A small builder of special-purpose machines makes inspection equipment to order, each machine for one spring maker. It needs an automated testing cell with a bulk feeder for small compression springs. Today people untangle the springs by hand, press them one at a time on a bench gauge and sort them by eye.

The operator should pour in loose springs, start the cell and come back for good parts. Every spring is pressed to a set length, its force is read, and it is sorted as good or bad. A rejected spring must not be able to end up among the good ones, and the operator must not confuse the two lots when emptying the cell. The test length differs from order to order, so a fitter must be able to set it on site with hand tools. Jams are part of the work: the feeder must open for cleaning without tools, and a jam must not wreck it.

The cell stands indoors on an uneven workshop floor. One person attends it standing, sometimes from the filling side and sometimes from the testing side, and must be able to read and reach the controls from both. Nobody may reach moving parts during the test.

| Need | Target or limit |
|---|---|
| Cells a year | 6 |
| Spring (given) | Ø5 × 15 mm, wire 0.5 mm, 0.2 g |
| Test length | settable from 9 to 11.5 mm |
| Test force | up to 10 N |
| Output, tested and sorted | at least 15 a minute |
| One fill lasts | at least 4 h |
| Filling edge above floor | at most 1,400 mm |
| Width × depth × height, when running | at most 1,500 × 800 × 1,800 mm |
| Mass | at most 200 kg |
| Supplies (given) | earthed 230 V socket; air at 6 bar, G1/4 |
| Emergency stop, electrics | ISO 13850, IEC 60204-1 |

---

**1. Two lanes give the output.**
- One spring takes eight steps: separate, reset, transfer, press, lift, sort, return, clear. The longest stroke is 50 mm at 150 mm/s, or 0.33 s.
- I allow 0.75 s a step, so that valves, switches and the force reading can settle. That is 6 s a cycle.
- One lane gives 10 springs a minute and two give 20. Two good springs share one hose and go in turn, which takes two steps more and still leaves 16. To reach 15, a single lane would need 0.5 s steps, with only 0.17 s left after the press stroke.

**2. The stations stand lower than the feeder.**
- The springs leave the feeder 1,205 mm above the floor. Stations on the same 820 mm table, under a 355 mm hood, would put its roof at 1,175 mm. That leaves a hose no height to turn downwards.
- The stations therefore stand on a deck at 465 mm, with the hood's roof level with the table. The springs fall 385 mm to the roof.
- An open track would need a slope and a guard all the way. An 8 × 6 mm hose needs neither. In a bend of 85 mm radius a 15 mm spring takes up 15²/(8 × 85) = 0.33 mm of the 1 mm play.

**3. A turning drum untangles the springs.**
- A vibrating bowl shakes open springs into each other. A drum lifts and drops them, which pulls them apart.
- The drum is acrylic, Ø300 × 200 mm, so that a tangle can be seen. Six stainless scoops drop springs over two rails inside it.
- Four hours at 20 a minute is 4,800 springs, or 0.96 kg. At an assumed 60 % packing they fill about 2.4 litres; about 3 litres lie free below the rail unit.
- A line milled across the clear end plate under the funnel, 63 mm below the drum's axis, marks 1 kg: about 2.5 litres, with the springs lying level.
- The drive is sized for a careless 2 kg fill: 2 × 9.81 × 0.11 m × sin 45° = 1.5 Nm, plus about 0.5 Nm for the wipers.
- The gear motor gives 2.7 Nm at 110 rpm. Ø40 rollers on Ø312 rings turn that into 14 rpm and far more torque than needed, so the motor controller limits the current to 1 A. I estimate 4.5 Nm at the drum, which is 34 N at a scoop's lip 132 mm from the axis. That counts on heavy losses: in proportion to the motor's rated 50 W / 24 V = 2.1 A it would be 2.7 × 312/40 / 2.1 = 10 Nm, or 76 N.
- A jammed drum tries to climb out of its cradle. Four hold-down rollers, 1.5 mm clear of the rings, stop it.
- One knob and two levers release the whole funnel end.

**4. Only single, lying springs leave the rails.**
- Each groove is 5.4 mm wide. A plough-shaped baffle passes 1 mm above a lying spring. Beside it the outer wall drops to a 0.6 mm lip, so riders fall back into the drum.
- The rails are tool steel, hardened along the groove where springs rub all day.
- The vibrator moves about 0.9 kg, its own top included, by ±0.25 mm at 50 Hz: 0.9 × (2π × 50)² × 0.00025 = 22 N, against 40 N rated.
- The rails stop 0.7 mm short of the fixed air injectors, so at least 0.45 mm remains while they shake.

**5. Exactly one spring drops.**
- A single timed pin could let two through. Two needles on one yoke, 22 mm apart, enter from opposite sides. The upper one enters the second spring after 0.7 mm of travel; the lower one frees the first after 4 mm.
- A needle may meet wire instead of a gap. A coil spring behind it then yields at 1.4 to 3.7 N, so the workpiece is not bent.

**6. One pocket holds, tests and sorts.**
- The hose occupies the axis above the arriving spring, so a nest carries it 50 mm sideways under the plunger. There it drops into the gate's pocket and stands on the anvil.
- After the test the gate moves 12 mm one way for good and 12 mm the other for bad. The spring is never handed over between test and verdict.
- A servo press could record a whole force curve, but each order needs one length. An air cylinder with a hard stop does that: a nut on an M10 × 1 thread lands on the nest and shifts the length by 1 mm a turn, from 8.5 to 12 mm.
- Nut and pressing shoulder sit on the same plunger, so bending of the head plate does not change the test length. Bending of the nest does: 121 N at 26 mm from its guide is 3.1 Nm. So does the sag of the load cell under the spring, so the length must be checked under load.
- The anvil has 0.2 mm of air all round, so no force is lost to the bed. Even a spring pushed to the side of the pocket reaches only about 3.05 mm from the centre, the gate's play included, inside the bed's 3.2 mm hole radius.
- The load cell is rated 50 N and has an overload stop, because the cylinder can push 121 N. The price is that a 5 N spring uses a tenth of its range.

**7. The two lots leave on opposite sides.**
- Rejects fall through hoses into a bin that comes out at the rear. The good bin comes out at the front.
- A chute from the left station to the good bin would fall about 163 mm over 434 mm, or 21°, too flat for light springs. Good springs are blown there: a hose from each station leads to a Y-piece, and one shared hose from there to the bin.
- Sensors prove that a reject has left and that the good bin is in place.

**8. Frame, guarding and controls.**
- The frame is slotted aluminium profile on six levelling feet. Each screws in by 15 mm or out by about 45 mm, to suit an uneven floor. The frame needs no welding fixture and can be altered for each customer.
- The two 20 mm plates weigh about 41 kg in aluminium. Steel would add about 78 kg and break the mass limit.
- Polycarbonate panes close the hood's roof and three sides; the cabinet's partition closes the fourth. The door switch and the emergency stop cut the drives and vent the air.
- The control box turns through about 329° on its column, so it faces either working side. Two screw heads end the turn and spare the cables inside the column. Reach isn't shown: the panel lies about 605 mm in from the cell's left edge and 524 mm from its right. It must be tried with the shortest operator; if it is too far, the box needs an arm and each side its own emergency stop.
- The cut-outs for text panel and meter are 0.5 mm wider and higher than the cases. Cut to the same size, they would leave no play.
- The 24 V loads add up to about 2.8 A, on a 5 A supply. Each station has its own valve terminal, which keeps tubes and sensor leads short.

**Making six a year, without dedicated moulds or dies**
- Frame profiles: sawn, then cross-drilled for screw access, tapped M8 in their cores, or both.
- Plates: laser-cut, or milled if polycarbonate, then drilled, reamed or tapped in jigs.
- Funnel, guards, scoops and bin tunnel: laser-cut and bent, with the inside radius equal to the sheet thickness.
- Drum: sawn from cast acrylic tube. Its ring seats are machined, because cast tube is not round enough to run on.
- Nest and gate: milled tool steel, hardened round the bore; the T-slots stay soft.
- Plungers, anvils, rollers and nozzles: turned; plungers and anvils are hardened and ground where they work.
- Bought: cylinders, guides, load cells, vibrator, gear motor, sensors, bins, electrics and air unit.

**Assembly and service**
1. Build the frame from the bottom up, each panel before the beam above it. Fit the electrics.
2. Build the feeder, bolt it to the table, and fit deck and table.
3. Build each station on the bench. Swing the load cell until the anvil stands free, then shim the anvil.
4. Line up plunger and nest with a gauge pin, tighten the head, then drill and ream head plate and stand together for two dowels. Made separately, their hole distances would have to agree within 0.02 mm. Plate and stand stay a pair.
5. Fit stations, hood, door, control box, hoses and cables. Set the current limit; test earth, leaks and stop circuit; close the rear.
6. For service, the injector block unscrews and slides away from the rails; its nozzles then pull out once their set screws are loose. The rear covers unscrew.

**Check against the brief**

| Target | Verdict |
|---|---|
| 6 a year | Met: no dedicated moulds or dies |
| Test length 9 to 11.5 mm | Met: 8.5 to 12 mm |
| Force up to 10 N | Range met; accuracy to be tested |
| 15 springs a minute | 16 to 20 calculated; to be tested |
| 4 h a fill | Calculated; packing to be tested |
| Filling edge 1,400 mm | Met: 1,262 mm |
| 1,500 × 800 × 1,800 mm | Met: about 1,360 × 700 × 1,630 mm, with handle, funnel and the box swung to the rear |
| 200 kg | About 165 kg estimated; to be weighed |
| 230 V, 6 bar | Met: earthed plug; G1/4 inlet, regulator for 6 bar |
| ISO 13850, IEC 60204-1 | Provided for; to be tested |
| No reject among the good | Sensors hold back the next spring; the control program, not in the model yet, must reject any spring left in a pocket after a stop |
| Lots not confused | The 230 mm reject bin cannot enter the 185 mm front hatch, but the 176 mm good bin fits the 240 mm rear one; both bins are blue, so one must change colour and each hatch be marked to match |
| Feeder opens without tools | Funnel end does; the injector block's four screws must become hand knobs |
| A jam must not wreck it | Gear motor safe: 10 × 40/312 = 1.3 Nm of 2.7 Nm; drum and scoops to be stalled on trial |
| No reach to moving parts | Missed at the funnel and at the drum's uncovered outside; at the hood, stopping time to be tested |

**Weak spots I accept**
- Main switch, air valve and reject bin are at the rear, so the cell cannot stand against a wall. The open door needs another half metre on the left.
- A 2 kg fill would bury the rail unit's underside, and only the line on the end plate warns of it. The line's height rests on the assumed packing.
- The large plates need their edges broken by hand.

**Hands in the drum and the hood: not accepted**
- The funnel has no grid, and neither its lid nor the tool-free funnel end has a safety switch, so a hand can reach into the turning drum. Its outside turns uncovered too. The current limit should hold the force at a scoop to about 34 N, or 76 N if the losses are small, which must be measured, but this misses the demand that nobody can reach moving parts; a switch on the funnel end, a grid and a clear cover over the drum must be fitted before release. Still to be worked out are the grid's openings, which must pass clumps of springs but keep fingers off scoops that turn about 50 mm from the funnel's mouth; a fixed seat for the switch, clear of the funnel end's way out; and a cover that closes round the hold-down rollers, yet lets the funnel end come off without tools. The model lacks all three.
- The door is held by a magnet, not locked. Before release, the stopping time must be measured against a hand's reach. If the hand can get there first, the door needs a lock that holds until the parts stand still.

design.py (build123d, millimetres) builds the pieces and their assembly, and ends with product, the parts list, where each made piece names the folder of its shop programs. Part 1 of 5:

FILE: design.py
"""Spring testing cell: a drum feeder blows springs through two hoses to two force-test stations, which sort them into two bins."""
import functools
import math
from collections import defaultdict

from build123d import *


X, Y, Z, ORIGIN = Vector(1, 0, 0), Vector(0, 1, 0), Vector(0, 0, 1), Vector(0, 0, 0)
CUT, SIDES = Mode.SUBTRACT, (-1, 1)

# Metric screws: pitch, clearance hole, hexagon key, heads
PITCH = {3: 0.5, 4: 0.7, 5: 0.8, 6: 1, 8: 1.25, 10: 1, 16: 2, 20: 1.5, 22: 1.5}
SENSOR_PITCH, DAMPER_THREAD, DAMPER_PITCH = 0.5, 8, 1  # barrel sensors M5 x 0.5 (IEC 60947-5-2), shock absorbers M8 x 1
CLEAR = {3: 3.4, 4: 4.5, 5: 5.5, 6: 6.6, 8: 9}
KEY = {3: 2, 4: 2.5, 5: 3, 6: 4, 8: 5}
CAP_HEAD = {3: 5.5, 4: 7, 5: 8.5, 6: 10, 8: 13}
BUTTON_HEAD = {3: 5.7, 4: 7.6, 5: 9.5, 6: 10.5, 8: 14}
NUT_FLATS = {3: 5.5, 4: 7, 5: 8, 6: 10, 8: 13, 10: 16, 16: 24}
WASHER_D, WASHER_T = 18, 1.6  # ISO 7093, M6
SMALL_WASHER_D, SMALL_WASHER_T = 12, 1  # ISO 7093, M4
SUNK_HEAD = 2.24  # ISO 10642, in diameters

# The workpiece and its way
SPRING_D, SPRING_L, SPRING_WIRE = 5, 15, 0.5
HOSE_D, HOSE_BORE, GUIDE_BORE = 8, 6, 5.6
HOSE_CLAMP_D, HOSE_CLAMP_L = 12, 12
HOSE_ARCHES = {"left": [(248, 323, 1200), (133, 322, 1181), (-23, 318, 1130), (-148, 315, 1064), (-243, 312, 986), (-294, 311, 895)],
               "right": [(248, 305, 1196), (74, 290, 1140), (-53, 262, 1063), (-124, 238, 978), (-151, 226, 895)],
               "return": [(-180, 492, 998), (-93, 450, 1110), (68, 375, 1150), (152, 330, 1110), (203, 295, 998), (188, 280, 905)]}
SENSED_POINTS = {"left feed": 2, "right feed": 3, "return": 4}  # the point of each hose that carries a sensor

# Aluminium profile, slot 8 on a 40 grid
GRID, CORNER, CORE_D, CORE_TAP, ACCESS_D = 40, 4, 6.8, 22, 7
SLOT, LIP = 8, 4.5
SLOT_HALF = [(4, 0), (4, LIP), (10, LIP), (10, 8), (5.7, 12.3)]  # across, deep
POST, HALF = 2 * GRID, GRID / 2
SEAL = 4  # black radius seal at each end of a beam

# Frame; the origin lies on the floor under the left front edge of the middle post
CABINET_W, LOW_W, DEPTH = 740, 555, 600
TABLE_Z, DECK_Z, PLATE_T = 820, 465, 20
FOOT_Z, FOOT_PLATE_T, FLOOR_Z, FLOOR_T = 55, 10, 100, 1.5
POST_Z = FOOT_Z + FOOT_PLATE_T
TOP_BEAM_Z, DECK_BEAM_Z, BOTTOM_BEAM_Z, LOW_RAIL_Z = TABLE_Z - PLATE_T - GRID, DECK_Z - PLATE_T - GRID, FLOOR_Z + GRID, FLOOR_Z + HALF
BAY_W, LOW_BAY_W, END_BAY_W, INNER_DEPTH = CABINET_W - 2 * POST, LOW_W - POST, DEPTH - 2 * POST, DEPTH - 2 * GRID
WALL_YS = (HALF, DEPTH - HALF)
BAY_Z, LOW_BAY_Z = BOTTOM_BEAM_Z + GRID, LOW_RAIL_Z + HALF
BAY_H, LOW_BAY_H, LOW_END_H = TOP_BEAM_Z - GRID - BAY_Z, DECK_BEAM_Z - GRID - LOW_BAY_Z, DECK_BEAM_Z - GRID - BAY_Z
PANEL_T, PANEL_GAP = 4, 3
CLAMP_L, CLAMP_W, CLAMP_H = 40, 24, 15
HATCH_W, HATCH_H = 185, 105
BIN_W, BIN_H, BIN_WALL, BIN_SET = 176, 100, 2, 3
REJECT_BIN_W, BEARER_PITCH, ANGLE_T = 230, 110, 5
BIN_LS = {BIN_W: 300, REJECT_BIN_W: 400}
TUNNEL_T, TUNNEL_W, TUNNEL_FOOT, TUNNEL_SCREW, TUNNEL_HOLE_D, BIN_SENSOR_DROP = 1.5, HATCH_W - 1, 32, 19, 12, 65
BIN_AT, BIN_STOP_Y = (POST + HATCH_W / 2, BIN_SET + BIN_LS[BIN_W] / 2, BAY_Z + TUNNEL_T), BIN_SET + BIN_LS[BIN_W]
REJECT_BIN_AT, REJECT_STOP_Y = (-190, DEPTH - BIN_LS[REJECT_BIN_W] / 2, LOW_BAY_Z), DEPTH - BIN_LS[REJECT_BIN_W]
REJECT_ENDS, REJECT_ROOF_L, REJECT_ROOF_H, REJECT_HATCH_H = {"left": (-260, 275), "right": (-120, 245)}, 100, 112, 135
TABLE_SCREW_XS, DECK_SCREW_XS = (130, 370, 610), (-425, -50)
FLOOR_EDGE, FLOOR_END_XS = 8, (HALF, CABINET_W - HALF)
WALL_HOLE, WALL_HOLE_D = (380, 340), 40  # y, z of the cable way through the partition
MAINS_AT, SWITCH_AT, AIR_AT, AIR_LEADS_AT, PANEL_EARTH_AT = (600, 230), (600, 620), (565, 690), (555, 660), (570, 400)  # x, z on the supply panel
SWITCH_W, SWITCH_DEEP, SWITCH_SCREWS = 43, 30, [(sx * 18, sy * 18) for sx in SIDES for sy in SIDES]  # cam switch, four screws on 36 x 36
AIR_HOLE_D, COVER_EDGE = 16, 12
SERVICE_ZS, LOW_SERVICE_ZS, SUPPLY_SLOT_X = (BOTTOM_BEAM_Z + HALF, TOP_BEAM_Z - HALF), (LOW_RAIL_Z, DECK_BEAM_Z - HALF), CABINET_W - GRID - HALF  # slots of the rear covers
SERVICE_XS, SERVICE_SCREWS = (70, 527), [(x, z) for x in (100, 500) for z in SERVICE_ZS]
SUPPLY_XS, SUPPLY_SCREWS = (530, SUPPLY_SLOT_X + COVER_EDGE), [(555, z) for z in SERVICE_ZS] + [(SUPPLY_SLOT_X, z) for z in (260, 620)]
LOW_SERVICE_XS, LOW_SERVICE_SCREWS = (-485, 10), [(x, z) for x in (-440, -35) for z in LOW_SERVICE_ZS]

# Hood and its door
HOOD_Z, HOOD_H, HOOD_W = DECK_Z + GRID, TABLE_Z - DECK_Z - 2 * GRID, LOW_W - 2 * GRID
SILL_SCREW_YS = (80, 440)
DOOR_GAP = 4
DOOR_H, DOOR_SPAN = HOOD_H - 2 * DOOR_GAP, INNER_DEPTH - 2 * DOOR_GAP - 2 * GRID
HINGE_ZS, HINGE_L, HINGE_RISE, HINGE_T = (565, 720), 48, 8, 6
HINGE_AT = (-LOW_W - HINGE_RISE, GRID + DOOR_GAP / 2)
HINGE_HOLE = HALF + DOOR_GAP / 2
HANDLE_PITCH, HANDLE_RISE, HANDLE_D = 130, 48, 14
CATCH_Z, CATCH_T, CATCH_BRACKET_T = 545, 10, 4
CATCH_BRACKET_W, CATCH_BRACKET_TOP, CATCH_BRACKET_SCREWS = 36, 88, [(0, 0), (GRID, 0)]

# Column and control box
COLUMN_AT, COLUMN_D, COLUMN_WALL = (133, 490), 48, 4
FLANGE_D, FLANGE_T, COLLAR_D, COLLAR_H, FLANGE_PCD, CABLE_BORE, COLUMN_SEAT = 118, 14, 72, 32, 94, 36, 5
COUPLING_H, GROOVE_DROP, GROOVE_W, GROOVE_DEEP, LEVER_TURN = 38, 15, 8.4, 1.5, 150
SWIVEL_STOP_TURN, SWIVEL_STOP_R, SWIVEL_STOP_DROP = 50, 29, 37  # behind the column
BOX_Z, BOX_W, BOX_H, BOX_D, BOX_TURN = 1350, 370, 270, 170, -28
COLUMN_L = BOX_Z - TABLE_Z - 2 * COLUMN_SEAT
LID_T, FACE_T, FACE_SET, BOX_WALL, BOX_CORNER = 5, 3, 2, 3, 14
TRIM_W, TRIM_T, TRIM_L, TRIM_PITCH, TRIM_SCREW_X = 30, 18, 260, 180, -3
TRIM_CAP_H, TRIM_PEG, TRIM_GROOVE_X = 14, 5, 4.5
FACE_W, FACE_H = BOX_W - 2 * TRIM_W + 10, BOX_H - 2 * LID_T
BOX_PORTS = [(BOX_W / 2 - 8, y) for y in (-58, 62)]
BUTTON_XS, BUTTON_ZS, BUTTON_HOLE = (-123, -83, -43), (220, 165, 110), 22.3  # IEC 60947-5-1, 22 mm
TEXT_PANEL_AT, TEXT_PANEL_CUT = (62, 211), (138, 68)  # IEC 61554
METER_AT, METER_CUT = (56, 120), (92, 45)  # IEC 61554, 96 x 48
STOP_AT, STOP_PLATE_D = (-6, 47), 80

# Feeder; its origin lies on the table between the legs
FEEDER_AT = (485, 315, TABLE_Z)
LEG_X, LEG_Y, LEG_D, LEG_FLAT, BUFFER_H = 130, 112, 36, 16, 35
CHASSIS_Y, CHASSIS_T, CHASSIS_X, CHASSIS_Z = LEG_Y + LEG_FLAT, 6, 145, 152
EAR_X, CHASSIS_LOW_Z = -119, 232
PLATFORM_Z, PLATFORM_T, PLATFORM_XS, SHORT_LEG_Z = 309, 12, (-220, -112), 205
PLATFORM_TOP = PLATFORM_Z + PLATFORM_T
TALL_LEG_SCREWS, SHORT_LEG_SCREWS = (180, 206, 232, 258), (162, 188)
THROTTLES = [(x, 183) for x in (-104, -81, -58)]
LEVER_AT, TIE_HOLES = (135, 220), [(-38, 158), (54, 158)]
NIP_SCREWS = [(x, z) for x in (-87, 87) for z in (-117, -134)] + [(-75, -117), (12, -117)]  # along and across the drum's axis
NIP_L, NIP_ZS, NIP_REACH = 194, (-141, -109), 13.5
DRUM_AT, DRUM_TILT, DRUM_D, DRUM_WALL, DRUM_L = (15, 0, 360), 8, 300, 4, 200
RING_D, RING_W, RING_SEAT = 312, 15, 298
END_D, END_T, END_SINK, TIE_Z, TIE_D = 330, 6, 3, 118, 10
PILE_D, PILE_W, PILE_T = DRUM_D + 3, 7, 3
LIMITER_D, LIMITER_FLANGE, LIMITER_T = 6, 11, 0.8
HOLD_D, HOLD_GAP, HOLD_ANGLE, HOLD_EAR = 12, 1.5, 70, 18  # hold-down rollers, low on the sides so that the drum cannot wedge under them
END_X = DRUM_L / 2 + PILE_T
VANES, VANE_L, VANE_H, VANE_FOOT, VANE_T, VANE_PITCH, VANE_ANGLE = 6, 202, 20, 16, 1.5, 130, 45
VANE_TAB, VANE_TAB_ROOT, VANE_TAB_ANGLE = 30, 5, 25
VANE_R = math.sqrt((DRUM_D / 2 - DRUM_WALL) ** 2 - (VANE_FOOT / 2) ** 2)
ROLLER_D, ROLLER_SEAT, ROLLER_FLANGE, ROLLER_HUB, ROLLER_L, ROLLER_ANGLE = 40, 32, 43, 26, 27, 25
ROLLER_X, ROLLER_SCREW, TYRE_BORE = DRUM_L / 2 - ROLLER_L, 4.5, ROLLER_SEAT - 0.8
TYRE_FLAT = 0.1  # the drum's weight flattens each tyre so much
SHAFT_Y, SHAFT_Z = (((RING_D + ROLLER_D) / 2 - TYRE_FLAT) * f for f in (math.sin(math.radians(ROLLER_ANGLE)), -math.cos(math.radians(ROLLER_ANGLE))))
SHAFT_D, SHAFT_MIDDLE_D, SHAFT_FLAT, CENTRE_DEEP = 12, 16, 5.2, 2.5
BEARING_D, BEARING_RING, BEARING_W = 28, 17.1, 8  # 6001
BULKHEAD_X, BULKHEAD_T, BULKHEAD_TOP, BULKHEAD_LOW, BULKHEAD_SCREWS = 36, 12, -120, -168, (-132, -156)
BELT_PITCH, BELT_TEETH, BELT_W, PULLEY_TEETH = 5, 51, 6, 20  # T5, one belt to each roller shaft
BELT_C = (BELT_TEETH - PULLEY_TEETH) * BELT_PITCH / 2
MOTOR_X, SLIDE_T, SLIDE_W, SLIDE_SCREW, SLIDE_TRAVEL = BULKHEAD_X + BULKHEAD_T, 4, 84, (33, 8), (-1, 4)  # the motor's slide
PULLEY_X, PULLEY_HUB, PULLEY_FLANGE, PULLEY_TRACK = MOTOR_X + 3, 6, 1, BELT_W + 0.5
KEEL, SLIM_KEEL_X, GUARD_X, GUARD_T, GUARD_SCREW = [(102, -182), (24, -218)], 85, 75.5, 1.5, 14  # lower edge of the bearing plates, and the belt guard
SHAFT_FLAT_XS = (PULLEY_X - 1, ROLLER_X + 2 * ROLLER_SCREW)
MOTOR_Z = SHAFT_Z - math.sqrt(BELT_C ** 2 - SHAFT_Y ** 2)
MOTOR_D, MOTOR_L, MOTOR_BOSS, MOTOR_PCD, MOTOR_SHAFT = 42, 117, 25, 32, 8
CHEEK_T, OUTLET_Y, OUTLET_X, OUTLET_TOP = 8, 25, -158, 398
OUTLET_FEET, OUTLET_SCREWS, END_SCREWS = (-148, -122), (-38, 2), (-38, -64)
VIBRATOR_XS, VIBRATOR_W, VIBRATOR_H, VIBRATOR_FEET, CARRIER_SCREWS = (-48, 56), 40, 40, (-32, 40), (-36, 44)  # under the rail unit's centre of mass
ARM_X, ARM_T, ARM_SHELF, ARM_SLOPE_XS, ARM_FILLET, ARM_SCREWS, ARM_GAP = -212, 25, 27, (-90, -60), 6.5, (-200, -162, -124), 2
ARM_GROOVE, ARM_GROOVE_Z = 10, 345  # for the vibrator's cable
CARRIER_W, CARRIER_T, CARRIER_Z = 26, 10, PLATFORM_TOP + VIBRATOR_H
RAIL_XS, RAIL_W, RAIL_H, RAIL_GROOVE, RAIL_DEEP, LANE_Y, RAIL_SCREWS = (-118.3, 119), 10, 16, 5.4, 4.5, 8, (-100, -56, 64, 110)  # groove
RAIL_Z, RAIL_BEVEL, RAIL_FILLET = CARRIER_Z + CARRIER_T, 1.5, 0.5
LANE_Z = RAIL_Z + RAIL_H - RAIL_DEEP + SPRING_D / 2
FIN_XS, DIVIDER_H, DIVIDER_T, DIVIDER_SCREWS = (42, 105), 34, 2 * LANE_Y - RAIL_W, (74, 100)
BAFFLE_XS, BAFFLE_W, BAFFLE_GAP, BAFFLE_SCREWS, EAVE_H, PLOUGH_ANGLE, ROOF_ANGLE, ROOF_LAND = (-82, -28), 28, 1, (-76, -62), 6.5, 16, 30, 0.3
SPILL_XS, SPILL_LIP, SPILL_Y, SPILL_ANGLE = (-72, -32), 0.6, 6, 30  # beside the baffle each rail's outer wall is cut down to a lip
SPILL_DEEP = RAIL_DEEP - SPILL_LIP + (SPILL_Y - RAIL_GROOVE / 2) * math.tan(math.radians(SPILL_ANGLE))
SEAT_H, RIDGE_BEVEL = LANE_Z + SPRING_D / 2 + BAFFLE_GAP - RAIL_Z, 2.8  # the divider under the baffle, and ahead of it
RIDGE_H = SEAT_H + DIVIDER_T / 2
CATCH_X, CATCH_L, CATCH_PITCH, CATCH_WING, GUIDE_T = 50, 138, 74, 14, 1
INJECTOR_XS, INJECTOR_Z, INJECTOR_SCREWS = (-155, -119), 373, (-148, -126)
NOZZLE_D, NOZZLE_HEAD, NOZZLE_NOSE, NOZZLE_GAP, CHAMBER_L, THROAT_D, THROAT_ANGLE = 10, 8, 7.4, 0.1, 8, 7.8, 60
NOZZLE_FLANGE, NOZZLE_FLANGE_T, NOZZLE_SCREW_X = 13, 2, INJECTOR_XS[1] - 5
THROAT_SLOPE = 0.5 / math.tan(math.radians(THROAT_ANGLE / 2))
THROAT_TIP = NOZZLE_HEAD + CHAMBER_L + THROAT_D * THROAT_SLOPE
NOZZLE_L = round(THROAT_TIP - HOSE_BORE * THROAT_SLOPE - NOZZLE_GAP / math.sin(math.radians(THROAT_ANGLE / 2)), 2)
INJECTOR_PORT_X = INJECTOR_XS[1] - NOZZLE_HEAD - CHAMBER_L / 2
BRIDGE_XS, BRIDGE_T, BRIDGE_SCREW_X, TANGLE_X, JET_Y, JET_D = (-122, -92), 10, -112, -100, 18, 3
JET_WALL, JET_RUN, JET_BEND, JET_ANGLE, JET_TIP, JET_STUB, JET_Z = 0.5, 55, 6, 45, 5, 8, 4.5  # each jet blows back along a flank of the baffle
FUNNEL_W, FUNNEL_T, FUNNEL_SLOPE, FUNNEL_L, FUNNEL_END, FUNNEL_Z, FUNNEL_TAB = 130, 1.5, 30, 156, 18, 2, 20
FUNNEL_SCREWS, FUNNEL_LIP = (30, 74), 12
FILL_MARK_Y, FILL_MARK_W = -63, 220  # the level of 1 kg of springs at the funnel's end plate; wider than the funnel, so that it can be seen from above
TERMINAL_BOX_XS, TERMINAL_BOX_W, TERMINAL_BOX_H = (-207, -152), 170, 126
TERMINAL_BOX_SCREWS = [(-180, s * 70) for s in SIDES]
HOSE_PLATE_AT, HOSE_PLATE_HOLE, CABLE_PLATE_AT, COVER_T, CONDUIT_D, CONDUIT_HOLE = (148, 275), 28, (478, 280), 6, 16, 22
HOSE_PLATE_SCREWS, CABLE_PLATE_SCREWS, CONDUIT_X, AIR_HOLE_X = (-26, 10), (-33, 33), -12, 14

# Test station
STATIONS = {"left": ((-270, 275), -45), "right": ((-107, 232), 10)}
TRANSFER, TEST_STROKE, GATE_STROKE, SEPARATOR_STROKE, TEST_LENGTH = 50, 50, 12, 5, 10
BASE_XS, BASE_YS, BASE_T = (-110, 38), (-104, 48), 12
BASE_SCREWS, BASE_DOWELS = [(-100, 41), (31, -95), (31, 41), (-100, -95)], [(-100, 22), (28, -62)]
STAND_AT, STAND_DOWEL, HEAD_Z, HEAD_T = (-65, -65), (35, -15), 173, 12
HEAD_TOP = HEAD_Z + HEAD_T
CELL_XS, CELL_W, CELL_Z, CELL_SCREWS, CELL_SINK, OVERLOAD_X, OVERLOAD_GAP = (-75, 5), 12.7, 15, (-70, -55), 5.5, -10, 0.3
BED_W, BED_L, BED_SCREWS = 44, 72, [(sx * 15, sy * 27) for sx in SIDES for sy in SIDES]
ANVIL_D, ANVIL_Z, SHIM_T, GATE_W, GATE_H, GATE_YS, GATE_PLAY = 6, 45, 0.5, 16, 21, (-20, 28), 0.1  # the gate takes the longest spring that passes under the drop tube
GATE_Z, TRACK_Z, TRACK_T, TRACK_XS, TRACK_YS = ANVIL_Z + GATE_H / 2, ANVIL_Z + GATE_H, 6, (-74, 24), (-22, 40)
TRACK_TOP, TRACK_SCREWS = TRACK_Z + TRACK_T, [(-15, -14), (15, -14), (15, 14)]
GUIDE_Y, GUIDE_L, GUIDE_PITCH, CARRIAGE_W, CARRIAGE_H, CARRIAGE_HOLES = 26, 95, 25, 27, 13, [(sx * 7.5, sy * 10) for sx in SIDES for sy in SIDES]  # miniature rail 12
GUIDE_XS = [(k - 1.5) * GUIDE_PITCH for k in range(4)]
NEST_XS, NEST_YS, NEST_TOP, NEST_LIFT, TRANSFER_Z = (-20, 12), (-11, GUIDE_Y - CARRIAGE_W / 2), 92, 0.3, 82
JOINT_GAP, JOINT_NECK, JOINT_HEAD, JOINT_FLOAT, JOINT_PLAY = 2, 9, 4, 0.5, 0.1  # floating joints: along the rod, then the play across and along it
JOINT_DS, JOINT_OVER = {m: (m + 2.5, m + 6) for m in (5, 6)}, 3  # neck, and head across its flats, by thread; the head is so much larger along the slot
PLUNGER_D, PLUNGER_COLLAR, PILOT_D, PILOT_TIP, PILOT_L, STOP_NUT_H, STOP_NUT_OUT = 5.3, 10, 3.6, 1.2, 8, 8.4, 2
SEPARATOR_W, SEPARATOR_L, SEPARATOR_H, SEPARATOR_Z, SEPARATOR_SCREW, TUBE_SEAT, SEPARATOR_LEAD_IN = 16, 28, 40, 155, 10.5, 8, 0.6
YOKE_W, YOKE_H, NEEDLE_PITCH = 38, 34, 22
NEEDLE_D, NEEDLE_L, NEEDLE_POINT, NEEDLE_TIPS = 3, 13, 6, (-1.5, -3.2)  # lower, upper
NEEDLE_HEAD, NEEDLE_HEAD_L, NEEDLE_TAIL, NEEDLE_GIVE, NEEDLE_PLUG = 4.8, 2, 2.8, SEPARATOR_STROKE, 6
COIL_D, COIL_WIRE, COIL_TURNS, COIL_FREE, COIL_L = 4, 0.4, 12, 15, 12  # behind each needle: 1.4 N as fitted, 3.7 N pushed home
NEEDLE_POCKET = NEEDLE_HEAD_L + COIL_L + NEEDLE_PLUG
YOKE_XS = (NEEDLE_TIPS[1] - NEEDLE_L - NEEDLE_POCKET, NEEDLE_TIPS[0] + NEEDLE_L + NEEDLE_POCKET)
DROP_L = HEAD_Z - SEPARATOR_H + TUBE_SEAT - NEST_TOP - 1
BRACKET_W, BRACKET_T, BRACKET_FOOT, STOP_X, STOP_FOOT = 48, 10, 18, 25, 8
CYLINDER_DEAD, ROD_OUT, ROD_GRIP, PORT_IN, OVERTRAVEL = 35, 14, 10, 6, 5  # compact cylinders with a lengthened rod and thread; the stops end each stroke before the piston does
CYLINDER_W, ROD_THREAD = {12: 27.5, 16: 29}, {12: 5, 16: 6}  # by bore
CYLINDER_HOLES = {bore: [(sx * pitch / 2, sy * pitch / 2) for sx in SIDES for sy in SIDES] for bore, pitch in ((12, 16), (16, 18))}
STROKE_CYLINDER_L, SEPARATOR_CYLINDER_L = CYLINDER_DEAD + TRANSFER + OVERTRAVEL, CYLINDER_DEAD + SEPARATOR_STROKE + OVERTRAVEL
GATE_CYLINDER_L = 2 * CYLINDER_DEAD + 3 * GATE_STROKE
TRANSFER_FACE, GATE_FACE = NEST_XS[0] - JOINT_GAP - TRANSFER - ROD_OUT, GATE_YS[0] - JOINT_GAP - GATE_STROKE - ROD_OUT
SEPARATOR_FACE = YOKE_XS[0] - TRANSFER - ROD_OUT - OVERTRAVEL / 2
ELBOW_RISE, ELBOW_REACH, SWITCH_L, SENSOR_L = 9, 15, 22, 38
RING_SENSOR_L, RING_SENSOR_T, RING_SENSOR_SCREW, RING_SENSOR_TURN, HOSE_GUIDE_T = 60, 15, 18, -75, 12
DECK_HOLES, GROMMET_D, DECK_WINDOW_D = [(-135, -55), (-45, 72)], 40, 56
VALVES_XS, VALVES_YS, VALVES_H, VALVES_SCREWS = (-85, -15), (-115, -5), 58, [(-75, -108), (-25, -108)]
RISER_AT, MERGE_H, MERGE_ANGLE, MERGE_SCREW = (-205, 510), 60, 12, 22
REAR_STAND_AT, REAR_STAND_H, AMPLIFIER_Z, REAR_HOLE = (-380, 480), 280, 640, (-285, 515)

# Electrics on the cabinet's right wall
BACKPLATE_W, BACKPLATE_H, BACKPLATE_T = 400, 620, 5
BACKPLATE_SCREWS = [(sx * 180, sy * 290) for sx in SIDES for sy in SIDES]
DIN_ROWS, DUCT_ROWS, ROW_L, ROW_SCREW, DUCT_W, DUCT_PITCH = (180, 0, -170), (90, -90), 320, 150, 40, 20
EARTH_AT, FEEDER_EARTH_AT, TABLE_EARTH_AT, LUG_L, LUG_T = (-150, -250), (-195, 112), (420, 500), 18, 1.5
AIR_UNIT_X = 186

FEEDER = Location(FEEDER_AT)
TILTED = Location(DRUM_AT, (0, DRUM_TILT, 0))


# ---------------------------------------------------------------- Features

PIECES, HOLES, THREADS, OUTLINE = {}, [], [], []
PROFILE, ALUMINIUM, SHEET, STAINLESS, TOOL_STEEL = "aluminium 6063-T6", "aluminium 6061-T6", "aluminium 5052-H32", "stainless steel 304", "tool steel O1"
BLUE, BLACK, PALE_BLUE, BOX_GREY, DARK_GREY = "#0a5fb4 plastic", "black plastic", "#a9c0cc paint", "#a5a7a2 paint", "#33383b paint"


def piece(entry):
    """Enters a piece under its function's name, with the holes, threads and turned outline that its features make."""
    def enter(build):
        @functools.cache
        @functools.wraps(build)
        def make(*size):
            HOLES.clear()
            THREADS.clear()
            part, key = build(*size), build.__name__.removeprefix("make_")
            part.label = " ".join([key.replace("_", " ").capitalize(), *(s if isinstance(s, str) else f"{s:g}" for s in size)])
            part.holes, part.outline = list(HOLES), list(OUTLINE)
            part.entry = entry(key, *size) | ({"threads": list(THREADS)} if THREADS else {})
            PIECES[part.label] = part.entry
            return part
        return make
    return enter


def made(material, finish="aluminium", **more):
    return piece(lambda key: dict(folder=key, material=material, finish=finish, **more))


def bought(name, finish=None, grams=None, material=None, **more):
    given = lambda size: {"finish": finish and finish.format(*size), "grams": grams, "material": material}
    return piece(lambda key, *size: {"bought": name(*size) if callable(name) else name.format(*size), **{k: v for k, v in given(size).items() if v}, **more})


def at(point=ORIGIN, z=Z, x=None):
    """A place: its origin, and the ways of its z and x axes."""
    x = x or (X if abs(z.X) < 0.5 else Y)
    return Location(Plane(point, x - z * x.dot(z), z))


def towards(angle):
    return Vector(math.cos(math.radians(angle)), math.sin(math.radians(angle)), 0)


def level(points, z):
    return [Vector(x, y, z) for x, y in points]


def bolt_circle(d, count=4):
    return [tuple(towards(45 + k * 360 / count) * d / 2)[:2] for k in range(count)]


def block(xs, ys, zs, mode=Mode.ADD, r=0):
    """A block; each size is a pair (from, to), or a width about the middle. r rounds its upright edges."""
    (x0, x1), (y0, y1), (z0, z1) = (sorted(s) if isinstance(s, tuple) else (-s / 2, s / 2) for s in (xs, ys, zs))
    with BuildSketch(Plane(((x0 + x1) / 2, (y0 + y1) / 2, z0), X, Z), mode=Mode.PRIVATE) as plan:
        RectangleRounded(x1 - x0, y1 - y0, r) if r else Rectangle(x1 - x0, y1 - y0)
    extrude(plan.sketch, z1 - z0, dir=Z, mode=mode)


def prism(outline, height, plane=Plane.XY, mode=Mode.ADD, r=0):
    """An outline on a plane, extruded along its normal."""
    with BuildSketch(plane, mode=Mode.PRIVATE) as plan:
        Polygon(*outline, align=None)
        if r:
            fillet(plan.vertices(), r)
    extrude(plan.sketch, height, dir=plane.z_dir, mode=mode)


def turned(*outline):
    """An outline of (diameter, z), revolved about z."""
    with BuildSketch(Plane.XZ, mode=Mode.PRIVATE) as half:
        Polygon(*[(d / 2, z) for d, z in outline], align=None)
    revolve(half.sketch, Axis.Z)
    OUTLINE[:] = outline


def rod(points, way, d, length, mode=Mode.ADD):
    with Locations(*[Location(Plane(p, z_dir=way)) for p in points]):
        Cylinder(d / 2, length, align=(Align.CENTER, Align.CENTER, Align.MIN), mode=mode)


def hexagon(z, across, height, mode=Mode.ADD):
    prism([tuple(towards(60 * k) * across / math.sqrt(3))[:2] for k in range(6)], height, Plane.XY.offset(z), mode)


def drill(points, way, d, depth, **how):
    rod(points, way, d, depth, CUT)
    HOLES.extend(dict(at=Vector(p), way=way, d=d, depth=depth, **how) for p in points)


def counterdrill(point, way, d, depth, **how):
    """The wider first part of a hole, which ends in the drill's 118 degree cone."""
    drill([point], way, d, depth, **how)
    with Locations(Location(Plane(point + way * depth, z_dir=way))):
        Cone(d / 2, d / 4, 0.15 * d, align=(Align.CENTER, Align.CENTER, Align.MIN), mode=CUT)


def guide_hole(points, d, depth, lead_in=1, way=-Z):
    """A hole that a spring runs into, with a chamfered mouth."""
    drill(points, way, d, depth, sink=d + 2 * lead_in)
    with Locations(*[at(Vector(p) + way * lead_in / 2, -way) for p in points]):
        Cone(d / 2, d / 2 + lead_in, lead_in, mode=CUT)


def clamp_seat(point, depth, through):
    """The seat of a hose clamp, with a shoulder, and the hose's own hole under it."""
    drill([point], -Z, HOSE_D + 0.2, through)
    counterdrill(Vector(point), -Z, HOSE_CLAMP_D, depth, ream=True)


def thread(points, way, m, length, male=False, pitch=None):
    rod(points, way, m, length, Mode.ADD if male else CUT)
    THREADS.extend({"male": male, "d": m, "pitch": pitch or PITCH[m], "from": Vector(p), "to": Vector(p) + way * length} for p in points)


def tap(points, way, m, depth, through=False, **fine):
    """Tapped holes, coarse unless a pitch is given; a blind one is drilled three pitches deeper than its thread."""
    pitch = fine.get("pitch", PITCH[m])
    drill(points, way, round(m - pitch, 1), depth if through else depth + 3 * pitch, tap=m, tap_depth=depth, **fine)
    thread(points, way, m, depth, pitch=pitch)


def countersink(points, way, m, depth):
    drill(points, way, CLEAR[m], depth, sink=SUNK_HEAD * m)
    with Locations(*[Location(Plane(p, z_dir=way)) for p in points]):
        Cone(SUNK_HEAD * m / 2, m / 2, (SUNK_HEAD - 1) * m / 2, align=(Align.CENTER, Align.CENTER, Align.MIN), mode=CUT)


def fold(sheet, a, b, angle, t):
    """A bend of inside radius t on the edge a to b of a sheet that lies on the right of it. Gives the plane of the wall beyond: x along the edge, y away from it."""
    a, b = (sheet.from_local_coords(p) for p in (a, b))
    edge = Plane(a, b - a, sheet.z_dir)
    axis = Axis(a + sheet.z_dir * (2 * t if angle > 0 else -t), edge.x_dir * math.copysign(1, angle))
    revolve(Face(Wire.make_polygon([a, b, b + sheet.z_dir * t, a + sheet.z_dir * t])), axis, abs(angle))
    about = Axis(ORIGIN, axis.direction)
    return Plane(axis.position + (a - axis.position).rotate(about, abs(angle)), edge.x_dir, sheet.z_dir.rotate(about, abs(angle)))


# ---------------------------------------------------------------- Standard parts

def screw_size(size):
    return [int(v) for v in size[1:].split("x")]


@bought("ISO4762 {}")
def make_cap_screw(size):
    m, length = screw_size(size)
    with BuildPart() as screw:
        turned((0, -length), (m, -length), (m, 0), (CAP_HEAD[m], 0), (CAP_HEAD[m], m), (0, m))
        hexagon(m / 2, KEY[m] + 0.5, m, CUT)
    return screw.part


@bought("ISO7380 {}")
def make_button_screw(size):
    m, length = screw_size(size)
    with BuildPart() as screw:
        turned((0, -length), (m, -length), (m, 0), (BUTTON_HEAD[m], 0), (BUTTON_HEAD[m], 0.15 * m), (0.8 * m, 0.55 * m), (0, 0.55 * m))
        hexagon(0.2 * m, KEY[m], m, CUT)
    return screw.part


@bought("ISO10642 {}")
def make_sunk_screw(size):
    m, length = screw_size(size)
    with BuildPart() as screw:
        turned((0, -length), (m, -length), (m, (1 - SUNK_HEAD) * m / 2), (SUNK_HEAD * m, 0), (0, 0))
        hexagon(-0.44 * m, KEY[m], m, CUT)
    return screw.part


@bought("ISO4026 {}")
def make_set_screw(size):
    m, length = screw_size(size)
    with BuildPart() as screw:
        rod([ORIGIN], -Z, m, length)
        hexagon(-m / 2, m / 2, m, CUT)
    return screw.part


@bought("ISO10511 M{}")
def make_nylon_nut(m):
    with BuildPart() as nut:
        hexagon(0, NUT_FLATS[m], 0.8 * m)
        rod([ORIGIN], Z, 0.94 * NUT_FLATS[m], m + 1)
        Hole(m / 2)
    return nut.part


@bought("wide washer ISO 7093 M6", "zinc steel", 2.8, "mild steel")
def make_washer():
    with BuildPart() as washer:
        rod([ORIGIN], Z, WASHER_D, WASHER_T)
        Hole(3.2)
    return washer.part


@bought("wide washer ISO 7093 M4", "zinc steel", 0.8, "mild steel")
def make_small_washer():
    with BuildPart() as washer:
        rod([ORIGIN], Z, SMALL_WASHER_D, SMALL_WASHER_T)
        Hole(2.15)
    return washer.part


@bought(lambda m: f"ISO4035 M{m}x{DAMPER_PITCH}" if m == DAMPER_THREAD else f"ISO4035 M{m}")
def make_lock_nut(m):
    with BuildPart() as nut:
        hexagon(0, NUT_FLATS[m], m / 2)
        Hole(m / 2)
    return nut.part


@bought(f"ISO4035 M5x{SENSOR_PITCH}")
def make_sensor_nut():
    with BuildPart() as nut:
        hexagon(0, NUT_FLATS[5], 2.5)
        Hole(2.5)
    return nut.part


def dowel():
    turned((0, 0), (5, 0), (6, 1), (6, 23), (5, 24), (0, 24))


@bought("ISO2338 6x24")
def make_dowel():
    with BuildPart() as pin:
        dowel()
    return pin.part


@bought("diamond locating pin 6 x 24, hardened and ground", "ground steel", 4, "bearing steel")
def make_diamond_pin():
    with BuildPart() as pin:  # its upper half is relieved along x, toward the round dowel
        dowel()
        for s in SIDES:
            prism([(s * 0.7, -3), (s * 2.4, 0), (s * 0.7, 3), (s * 4, 3), (s * 4, -3)][::-s], 12, Plane.XY.offset(12), CUT)
    return pin.part


@bought("quarter-turn slot nut M6 with round ends and earthing teeth, for slot 8", "zinc steel", 4.6, "mild steel")
def make_hammer_nut():
    with BuildPart() as nut:  # the profile's face is z = 0, its slot runs along x
        prism([(-9.5, -LIP), (-9.5, -LIP - 2.5), (-7, -LIP - 5), (7, -LIP - 5), (9.5, -LIP - 2.5), (9.5, -LIP)], 7.8, Plane.YZ.offset(-3.9))
        rod([ORIGIN], -Z, 19, 10, Mode.INTERSECT)
        rod([(0, 0, -LIP)], Z, 7.6, 2.2)
        thread([(0, 0, 2.2 - LIP)], -Z, 6, 7.2)
    return nut.part


# ---------------------------------------------------------------- Frame

def slots(count):
    return [(k - (count - 1) / 2) * GRID for k in range(count)]


def cores(nx, ny):
    return [(x, y) for x in slots(nx) for y in slots(ny)]


@functools.cache
def profile_section(nx, ny, hollow=True, light=True):
    """Section of a profile of nx by ny cells, slot 8."""
    void = [(7.5, 17), (7.5, 11), (12.5, 6), (12.5, -6), (7.5, -11), (7.5, -17)]
    with BuildSketch(mode=Mode.PRIVATE) as section:
        RectangleRounded(nx * GRID, ny * GRID, CORNER)
        for turn, along, across in ((0, nx, ny), (90, ny, nx), (180, nx, ny), (270, ny, nx)):
            with Locations(*[Rot(0, 0, turn) * Pos(s, -across * HALF) for s in slots(along)]):
                Polygon(*SLOT_HALF, *[(-a, deep) for a, deep in SLOT_HALF[::-1]], align=None, mode=CUT)
            if hollow and along > 1:
                with Locations(*[Rot(0, 0, turn) * Pos(s, HALF - across * HALF) for s in slots(along - 1)]):
                    Polygon(*void[::-1], *[(-x, y) for x, y in void], align=None, mode=CUT)
        with Locations(*cores(nx, ny)):
            Circle((CORE_D if hollow else CLEAR[8]) / 2, mode=CUT)
        if hollow and light:
            with GridLocations(nx * GRID - 10, ny * GRID - 10, 2, 2):
                Circle(3, mode=CUT)
            if ny > 1:
                Rectangle(28, 28, mode=CUT)
    return section.sketch


def profile(nx, ny, length, tapped=(0, 1), light=True):
    """A length of profile along z, its cores tapped M8 at the lower (0) and upper (1) end. The light kind has hollow corners."""
    extrude(profile_section(nx, ny, light=light), length, dir=Z)
    for end in tapped:
        tap(level(cores(nx, ny), end * length), -Z if end else Z, 8, CORE_TAP)


def post(top, along_x, along_y, ys=(-HALF,), x=HALF):
    """An 80 x 80 post with key holes for the screws of the beams at these heights."""
    profile(2, 2, top - PLATE_T - POST_Z, tapped=(0,))
    drill([(-GRID, y, z + s - POST_Z) for y in ys for z in along_x for s in slots(2)], X, ACCESS_D, POST)
    drill([(x, -GRID, z + s - POST_Z) for z in along_y for s in slots(2)], Y, ACCESS_D, POST)


@made(PROFILE)
def make_corner_post():
    with BuildPart() as bar:
        post(TABLE_Z, (BOTTOM_BEAM_Z, TOP_BEAM_Z), (BOTTOM_BEAM_Z, TOP_BEAM_Z))
    return bar.part


@made(PROFILE)
def make_middle_post():
    with BuildPart() as bar:
        post(TABLE_Z, (BOTTOM_BEAM_Z, DECK_BEAM_Z, TOP_BEAM_Z), (BOTTOM_BEAM_Z, TOP_BEAM_Z), slots(2), -HALF)
        drill([(-GRID, -HALF, BAY_Z + HATCH_H + HALF - POST_Z)], X, ACCESS_D, POST)
    return bar.part


@made(PROFILE)
def make_short_post():
    with BuildPart() as bar:
        post(DECK_Z, (BOTTOM_BEAM_Z, DECK_BEAM_Z), (BOTTOM_BEAM_Z, DECK_BEAM_Z))
    return bar.part


@made(PROFILE)
def make_cabinet_beam():
    with BuildPart() as bar:
        profile(2, 1, BAY_W - 2 * SEAL)
    return bar.part


@made(PROFILE)
def make_cabinet_sill():
    with BuildPart() as bar:  # with key holes for the bin's bearers and the hatch's jamb
        profile(2, 1, BAY_W - 2 * SEAL)
        drill([(HALF, -HALF, BIN_AT[0] + s * BEARER_PITCH / 2 - POST - SEAL) for s in SIDES], Y, ACCESS_D, GRID)
        drill([(-GRID, 0, HATCH_W + HALF - SEAL)], X, ACCESS_D, POST)
    return bar.part


@made(PROFILE)
def make_deck_beam():
    with BuildPart() as bar:
        profile(2, 1, LOW_BAY_W - 2 * SEAL)
    return bar.part


@made(PROFILE)
def make_cross_beam():
    with BuildPart() as bar:
        profile(2, 1, END_BAY_W - 2 * SEAL)
    return bar.part


@made(PROFILE)
def make_low_rail():
    with BuildPart() as bar:
        profile(1, 1, LOW_BAY_W - 2 * SEAL)
        drill([(0, -HALF, REJECT_BIN_AT[0] + s * BEARER_PITCH / 2 + LOW_BAY_W - SEAL) for s in SIDES], Y, ACCESS_D, GRID)
    return bar.part


@made(PROFILE)
def make_cross_rail():
    with BuildPart() as bar:
        profile(1, 1, INNER_DEPTH - 2 * SEAL)
    return bar.part


@made(PROFILE)
def make_hatch_jamb():
    with BuildPart() as bar:
        profile(1, 1, HATCH_H - 2 * SEAL)
    return bar.part


@made(PROFILE)
def make_hatch_lintel():
    with BuildPart() as bar:
        profile(1, 1, HATCH_W + GRID - SEAL, tapped=(0,))
        drill([(-HALF, 0, HATCH_W + HALF - SEAL)], X, ACCESS_D, GRID)
    return bar.part


@made(PROFILE)
def make_hood_rail():
    with BuildPart() as bar:
        profile(1, 1, LOW_W, tapped=())
        drill([(-HALF, 0, z) for z in (HALF, LOW_W - HALF)], X, ACCESS_D, GRID)
        drill([(0, -HALF, z) for z in (HALF, LOW_W - HALF)], Y, ACCESS_D + 0.5, GRID)
    return bar.part


@made(PROFILE)
def make_hood_sill():
    with BuildPart() as bar:
        profile(1, 1, INNER_DEPTH - 2 * SEAL)
        drill([(-HALF, 0, y - GRID - SEAL) for y in SILL_SCREW_YS], X, CLEAR[6], GRID)
        drill([(HALF, 0, y - GRID - SEAL) for y in SILL_SCREW_YS], -X, CAP_HEAD[6] + 0.5, LIP + 0.5)  # the heads bear on the slot's floor, clear of the door
    return bar.part


@made(PROFILE)
def make_hood_upright():
    with BuildPart() as bar:
        profile(1, 1, HOOD_H - 2 * SEAL)
    return bar.part


@made(PROFILE)
def make_door_stile():
    with BuildPart() as bar:
        profile(1, 1, DOOR_H, tapped=())
        drill([(0, -HALF, z) for z in (HALF, DOOR_H - HALF)], Y, ACCESS_D, GRID)
    return bar.part


@made(PROFILE)
def make_door_rail():
    with BuildPart() as bar:
        profile(1, 1, DOOR_SPAN - 2 * SEAL)
    return bar.part


@bought("radius seal for profile {} x 40, slot 8", BLACK, material="PA6")
def make_radius_seal(width):
    with BuildPart() as seal:
        extrude(profile_section(width // GRID, 1, False), SEAL, dir=Z)
    return seal.part


@bought("die-cast angle bracket 40 x 40 x 28, for slot 8", "aluminium", 26, "aluminium")
def make_angle_bracket():
    with BuildPart() as bracket:
        prism([(0, 0), (GRID - 2, 0), (GRID - 2, ANGLE_T), (ANGLE_T, GRID - 2), (0, GRID - 2)], 28, Plane.XY.offset(-14))
        block((ANGLE_T, GRID), (ANGLE_T, GRID), 22, CUT)
        drill([X * HALF], Y, CLEAR[6], ANGLE_T)
        drill([Y * HALF], X, CLEAR[6], ANGLE_T)
    return bracket.part


@bought("end cap with ribbed peg for profile 40 x 40", BLACK, 6, "PA6")
def make_end_cap():
    with BuildPart() as cap:
        block(GRID, GRID, (0, SEAL), r=CORNER)
        chamfer(cap.edges().group_by(Axis.Z)[-1], 1)
        rod([ORIGIN], -Z, CORE_D + 0.06, 10)  # its ribs are crushed to this in the core
    return cap.part


@bought("clip-in cover strip for slot 8, cut to {:g}", BLACK, material="PP", flexible=True)
def make_cover_strip(length):
    half = [(5.2, 0.6), (5.2, 0), (SLOT / 2, 0), (SLOT / 2, -LIP), (SLOT / 2 + 0.35, -LIP), (3.6, -LIP - 1.5), (3.2, -LIP - 1.5), (3.2, -0.4)]
    with BuildPart() as strip:  # the profile's face is z = 0
        prism(half + [(-y, z) for y, z in half[::-1]], length, Plane.YZ)
    return strip.part


@bought("panel clamp block with hammer foot and clamping screw, slot 8, for 4 mm panels", BLACK, 18, "PA6-GF30")
def make_panel_clamp():
    with BuildPart() as clamp:  # the profile's face is z = 0, its slot runs along x
        block(CLAMP_L, CLAMP_W, (0, CLAMP_H))
        chamfer(clamp.edges().group_by(Axis.Z)[-1], 2.5)
        block(CLAMP_L, PANEL_T, (PANEL_GAP, CLAMP_H), CUT)
        rod([ORIGIN], -Z, 7.6, LIP)
        block(7.8, 15, (-LIP - 3, -LIP))
        for s in SIDES:  # the clamping screw's head and nut
            rod([(0, s * CLAMP_W / 2, 6)], Y * -s, 8, 2, CUT)
            rod([(0, s * CLAMP_W / 2, 6)], Y * -s, 6, 2)
    return clamp.part


@made(ALUMINIUM)
def make_foot_plate():
    with BuildPart() as plate:
        block(POST, POST, (0, FOOT_PLATE_T), r=CORNER)
        countersink(level(cores(2, 2), 0), Z, 8, FOOT_PLATE_T)
        tap([ORIGIN], Z, 16, FOOT_PLATE_T, through=True)
    return plate.part


@bought("machine foot for profile frames, disc 80, spindle M16, 8 kN", "#2a2c2e plastic", 210, "PA6-GF30")
def make_levelling_foot():
    with BuildPart() as foot:
        turned((0, 0), (80, 0), (80, 6), (34, 18), (26, 22), (0, 22))
        hexagon(22, 17, 10)
        thread([(0, 0, 32)], Z, 16, 80, male=True)
    return foot.part


def panel(w, h):
    """A panel for an opening of w by h, whose corner is the origin."""
    block((PANEL_GAP, w - PANEL_GAP), (PANEL_GAP, h - PANEL_GAP), PANEL_T)


def window(points, d):
    with Locations(*points):
        Hole(d / 2)


@made("acrylic", BLUE)
def make_front_panel():
    with BuildPart() as sheet:
        panel(BAY_W, BAY_H)
        block((-10, HATCH_W + GRID + SEAL + PANEL_GAP), (-10, HATCH_H + GRID + PANEL_GAP), PANEL_T, CUT, r=3)
    return sheet.part


@made("acrylic", BLUE)
def make_low_front_panel():
    with BuildPart() as sheet:
        panel(LOW_BAY_W, LOW_BAY_H)
    return sheet.part


def rear_cover(xs, slot_zs, screws):
    """A sheet that is screwed on the frame's rear face, z = 0; y is the height above the floor."""
    block(xs, (slot_zs[0] - COVER_EDGE, slot_zs[1] + COVER_EDGE), (-PANEL_T, 0), r=6)
    window(screws, CLEAR[6] + 0.4)


@made("acrylic", BLUE)
def make_service_cover():
    with BuildPart() as sheet:
        rear_cover(SERVICE_XS, SERVICE_ZS, SERVICE_SCREWS)
    return sheet.part


@made(SHEET, "#0a5fb4 paint")
def make_supply_panel():  # carries the main switch and the cord's grip, and is earthed
    with BuildPart() as sheet:
        rear_cover(SUPPLY_XS, SERVICE_ZS, SUPPLY_SCREWS)
        for spot, d in ((MAINS_AT, 20.4), (SWITCH_AT, 10), (AIR_AT, AIR_HOLE_D), (AIR_LEADS_AT, AIR_HOLE_D)):
            window([spot], d)
        window([(SWITCH_AT[0] + x, SWITCH_AT[1] + y) for x, y in SWITCH_SCREWS], CLEAR[4])
        tap([(*PANEL_EARTH_AT, 0)], -Z, 4, PANEL_T, through=True)
    return sheet.part


@made("acrylic", BLUE)
def make_low_service_cover():  # with the hatch of the reject bin
    with BuildPart() as sheet:
        rear_cover(LOW_SERVICE_XS, LOW_SERVICE_ZS, LOW_SERVICE_SCREWS)
        block(tuple(REJECT_BIN_AT[0] + s * (REJECT_BIN_W / 2 + 5) for s in SIDES), (LOW_BAY_Z - 3, LOW_BAY_Z + REJECT_HATCH_H), (-PANEL_T, 0), CUT, r=6)
    return sheet.part


@made("acrylic", BLUE)
def make_end_panel():
    with BuildPart() as sheet:
        panel(END_BAY_W, BAY_H)
    return sheet.part


@made("acrylic", BLUE)
def make_low_end_panel():
    with BuildPart() as sheet:
        panel(END_BAY_W, LOW_END_H)
    return sheet.part


@made("acrylic", BLUE)
def make_partition():
    with BuildPart() as sheet:
        panel(END_BAY_W, BAY_H)
        window([(WALL_HOLE[0] - POST, WALL_HOLE[1] - BAY_Z)], WALL_HOLE_D)
    return sheet.part

def floor(x0, x1, screw_xs):
    block((x0 + SEAL, x1 - SEAL), (FLOOR_EDGE, DEPTH - FLOOR_EDGE), (0, FLOOR_T), r=3)
    window([(x, y) for x in screw_xs for y in WALL_YS], CLEAR[6])


@made(SHEET)
def make_cabinet_floor():  # reaches between the posts and under both end beams, so the electrics are shut in from below
    with BuildPart() as sheet:
        floor(POST, POST + BAY_W, TABLE_SCREW_XS[::2])
        block((FLOOR_EDGE, CABINET_W - FLOOR_EDGE), (POST + SEAL, DEPTH - POST - SEAL), (0, FLOOR_T), r=3)
        window([(x, DEPTH / 2) for x in FLOOR_END_XS], CLEAR[6])
    return sheet.part


@made(SHEET)
def make_low_floor():
    with BuildPart() as sheet:
        floor(-LOW_BAY_W, 0, DECK_SCREW_XS)
    return sheet.part


@bought(lambda width: f"stacking bin {BIN_LS[width]} x {width} x {BIN_H}", "#1238b8 plastic", material="PP")
def make_bin(width):
    length = BIN_LS[width]
    with BuildPart() as box:
        block(width - 16, length - 16, (0, BIN_H), r=8)
        for zs in ((0, 6), (BIN_H - 12, BIN_H)):  # foot and rim
            block(width, length, zs, r=8)
        for s in SIDES:  # ribs and grips
            block((s * 62, s * 66), length - 2, (0, BIN_H))
        block(80, length - 2, (62, 66))
        block(width - 16 - 2 * BIN_WALL, length - 16 - 2 * BIN_WALL, (BIN_WALL, BIN_H), CUT, r=6)
    return box.part


def bearer_screws(y):
    return [(s * BEARER_PITCH / 2, y) for s in SIDES]


def bin_stop(width, reach, height):
    """A roof whose underside is z = 0, the wall y = 0 that the bin is pushed against from -y, and the wall's foot."""
    t, drop, toe = TUNNEL_T, height - 3 * TUNNEL_T, TUNNEL_FOOT - 2 * TUNNEL_T
    block(width, (-reach, -t), (0, t))
    wall = fold(Plane.XY, (-width / 2, -t), (width / 2, -t), -90, t)
    prism([(0, 0), (width, 0), (width, drop), (0, drop)], t, wall)
    prism([(0, 0), (width, 0), (width, toe), (0, toe)], t, fold(wall, (0, drop), (width, drop), 90, t))
    rod(level(bearer_screws(TUNNEL_SCREW), -height), Z, CLEAR[6] + 0.4, t, CUT)


def return_hole():
    return HOSE_PLATE_AT[0] + HOSE_PLATE_HOLE - BIN_AT[0], HOSE_PLATE_AT[1] - BIN_STOP_Y


@made(SHEET)
def make_bin_tray():  # floor and sides of the tunnel that shuts the good bin off from the electrics
    t, half, ys = TUNNEL_T, TUNNEL_W / 2 - 2 * TUNNEL_T, (BIN_SET - BIN_STOP_Y, -0.5)
    length, height = ys[1] - ys[0], HATCH_H - 1 - 2 * t
    with BuildPart() as sheet:  # y = 0 is the bin's stop; the tongue behind it lies under the cover's foot
        block(2 * half, ys, (0, t))
        block(BEARER_PITCH + GRID, (ys[1], TUNNEL_FOOT), (0, t))
        window(bearer_screws(TUNNEL_SCREW), CLEAR[6] + 0.4)
        for s in SIDES:
            prism([(0, 0), (length, 0), (length, height), (0, height)], t, fold(Plane.XY, *[(s * half, y) for y in ys[::-s]], 90, t))
    return sheet.part


@made(SHEET)
def make_bin_cover():  # roof and end wall of the tunnel: it aims the return hose and stops the bin under it
    t, reach = TUNNEL_T, BIN_STOP_Y - GRID - 2 * TUNNEL_T
    with BuildPart() as sheet:
        bin_stop(TUNNEL_W, reach, HATCH_H - t)
        lip = fold(Plane.XY, (TUNNEL_W / 2, -reach), (-TUNNEL_W / 2, -reach), 90, t)  # on the rear slot of the hatch's lintel
        prism([(0, 0), (TUNNEL_W, 0), (TUNNEL_W, HALF + 10), (0, HALF + 10)], t, lip)
        rod(level(bearer_screws(GRID - BIN_STOP_Y), HALF), Y, CLEAR[6] + 0.4, t, CUT)
        window([return_hole()], TUNNEL_HOLE_D)
        rod([Z * -BIN_SENSOR_DROP], Y, CLEAR[5], t, CUT)
    return sheet.part


@made(SHEET)
def make_reject_guide():  # holds the ends of both reject hoses over their bin, and stops the bin there
    with BuildPart() as sheet:  # seen from the rear
        bin_stop(REJECT_BIN_W, REJECT_ROOF_L, REJECT_ROOF_H)
        window([(REJECT_BIN_AT[0] - x, REJECT_STOP_Y - y) for x, y in REJECT_ENDS.values()], HOSE_D + 0.5)
    return sheet.part


@made(ALUMINIUM, "#aaa69e paint")
def make_table_top():
    (hx, hy), (cx, cy) = HOSE_PLATE_AT, CABLE_PLATE_AT
    with BuildPart() as plate:
        block((0, CABINET_W), (0, DEPTH), (-PLATE_T, 0), r=CORNER)
        window([COLUMN_AT], CABLE_BORE)
        block((cx - 25, cx + 25), (cy - 14, cy + 14), (-PLATE_T, 0), CUT, r=10)
        countersink([(x, y, 0) for x in TABLE_SCREW_XS for y in WALL_YS], -Z, 6, PLATE_T)
        tap([(COLUMN_AT[0] + x, COLUMN_AT[1] + y, 0) for x, y in bolt_circle(FLANGE_PCD)], -Z, 8, PLATE_T, through=True)
        drill([(FEEDER_AT[0] + sx * LEG_X, FEEDER_AT[1] + sy * LEG_Y, 0) for sx in SIDES for sy in SIDES], -Z, CLEAR[8], PLATE_T)
        clamp_seat((hx + HOSE_PLATE_HOLE, hy, 0), HOSE_CLAMP_L - COVER_T, PLATE_T)
        tap(level([TABLE_EARTH_AT], -PLATE_T), Z, 4, 8)
        tap([(hx + x, hy, 0) for x in HOSE_PLATE_SCREWS] + [(cx + x, cy, 0) for x in CABLE_PLATE_SCREWS], -Z, 5, 12)
    return plate.part


def station_place(side):
    (x, y), turn = STATIONS[side]
    return Location((x, y, DECK_Z), (0, 0, turn))


def at_stations(points):
    """Where points of a station lie in the plan of the cell, for both stations."""
    return [tuple((station_place(side) * Pos(x, y)).position)[:2] for side in STATIONS for x, y in points]


@made(ALUMINIUM)
def make_station_plate():
    with BuildPart() as plate:
        block((-LOW_W, 0), (0, DEPTH), (-PLATE_T, 0), r=CORNER)
        window(at_stations(DECK_HOLES) + [REAR_HOLE], GROMMET_D)
        countersink([(x, y, 0) for x in DECK_SCREW_XS for y in WALL_YS], -Z, 6, PLATE_T)
        tap(level(at_stations(BASE_SCREWS) + [(x, y) for x in (HALF - LOW_W, -HALF) for y in SILL_SCREW_YS], 0), -Z, 6, PLATE_T, through=True)
        drill(level(at_stations(BASE_DOWELS), 0), -Z, 5.97, PLATE_T, ream=True)
        window(at_stations([(0, 0)]), DECK_WINDOW_D)  # fingers reach the hose clamps from below, and keys the overload stop and the anvil's screw
        clamp_seat((*RISER_AT, 0), HOSE_CLAMP_L, PLATE_T)
        drill([(REAR_STAND_AT[0] + x, REAR_STAND_AT[1], 0) for x in slots(3)], -Z, CLEAR[8], PLATE_T)
        countersink(level(at_stations(VALVES_SCREWS) + [(RISER_AT[0] + s * MERGE_SCREW, RISER_AT[1]) for s in SIDES], 0), -Z, 5, PLATE_T)
    return plate.part


# ---------------------------------------------------------------- Glazing and door

@made("PC", "clear")
def make_wall_pane():
    with BuildPart() as pane:
        panel(HOOD_W, HOOD_H)
    return pane.part


@made("PC", "clear")
def make_roof_pane():
    with BuildPart() as pane:
        panel(HOOD_W, INNER_DEPTH)
        window([(x + LOW_W - GRID, y - GRID) for x, y in at_stations([(-TRANSFER, 0)]) + [RISER_AT]], HOSE_D + 2)
    return pane.part


@made("PC", "clear")
def make_door_pane():
    with BuildPart() as pane:
        panel(DOOR_SPAN, DOOR_H - 2 * GRID)
    return pane.part


def hinge_leaf(side, zs):
    """One leaf of a lift-off hinge about z, lying on the face x = HINGE_RISE, with its knuckle."""
    block((HINGE_RISE - HINGE_T, HINGE_RISE), (side * 8, side * 36), HINGE_L)
    block((HINGE_RISE - HINGE_T, HINGE_RISE - 0.5), (0, side * 8), zs)
    rod([(0, 0, zs[0])], Z, 14, zs[1] - zs[0])
    countersink([(HINGE_RISE - HINGE_T, side * HINGE_HOLE, 0)], X, 6, HINGE_T)
    for s in SIDES:  # keys that stand in the slot
        block((HINGE_RISE, HINGE_RISE + 2), (side * HINGE_HOLE - 3.9, side * HINGE_HOLE + 3.9), (s * 14, s * 22))


@bought("lift-off hinge for profile 40, slot 8", "black paint", 45, "zinc")
def make_hinge_frame_leaf():
    with BuildPart() as leaf:
        hinge_leaf(-1, (-HINGE_L / 2, 0))
        rod([ORIGIN], Z, 6, 20)
    return leaf.part


@bought("lift-off hinge for profile 40, slot 8", "black paint", 40, "zinc")
def make_hinge_door_leaf():
    with BuildPart() as leaf:
        hinge_leaf(1, (0, HINGE_L / 2))
        rod([ORIGIN], Z, 6.1, 21, CUT)
    return leaf.part


@bought("bow handle 130, for M6 from the front", "#8a8c8a plastic", 45, "PA6-GF30")
def make_door_handle():
    with BuildPart() as handle:
        with BuildLine(Plane.XZ) as bow:
            FilletPolyline((-HANDLE_PITCH / 2, 0), (-HANDLE_PITCH / 2, HANDLE_RISE), (HANDLE_PITCH / 2, HANDLE_RISE), (HANDLE_PITCH / 2, 0), radius=22)
        with BuildSketch(Plane(bow.line @ 0, z_dir=Z)):
            Circle(HANDLE_D / 2)
        sweep(path=bow.line)
        for s in SIDES:
            block((s * (HANDLE_PITCH / 2 - 10), s * (HANDLE_PITCH / 2 + 25)), 20, (0, HINGE_T), r=6)
            countersink([(s * (HANDLE_PITCH / 2 + 16), 0, HINGE_T)], -Z, 6, HINGE_T)
    return handle.part
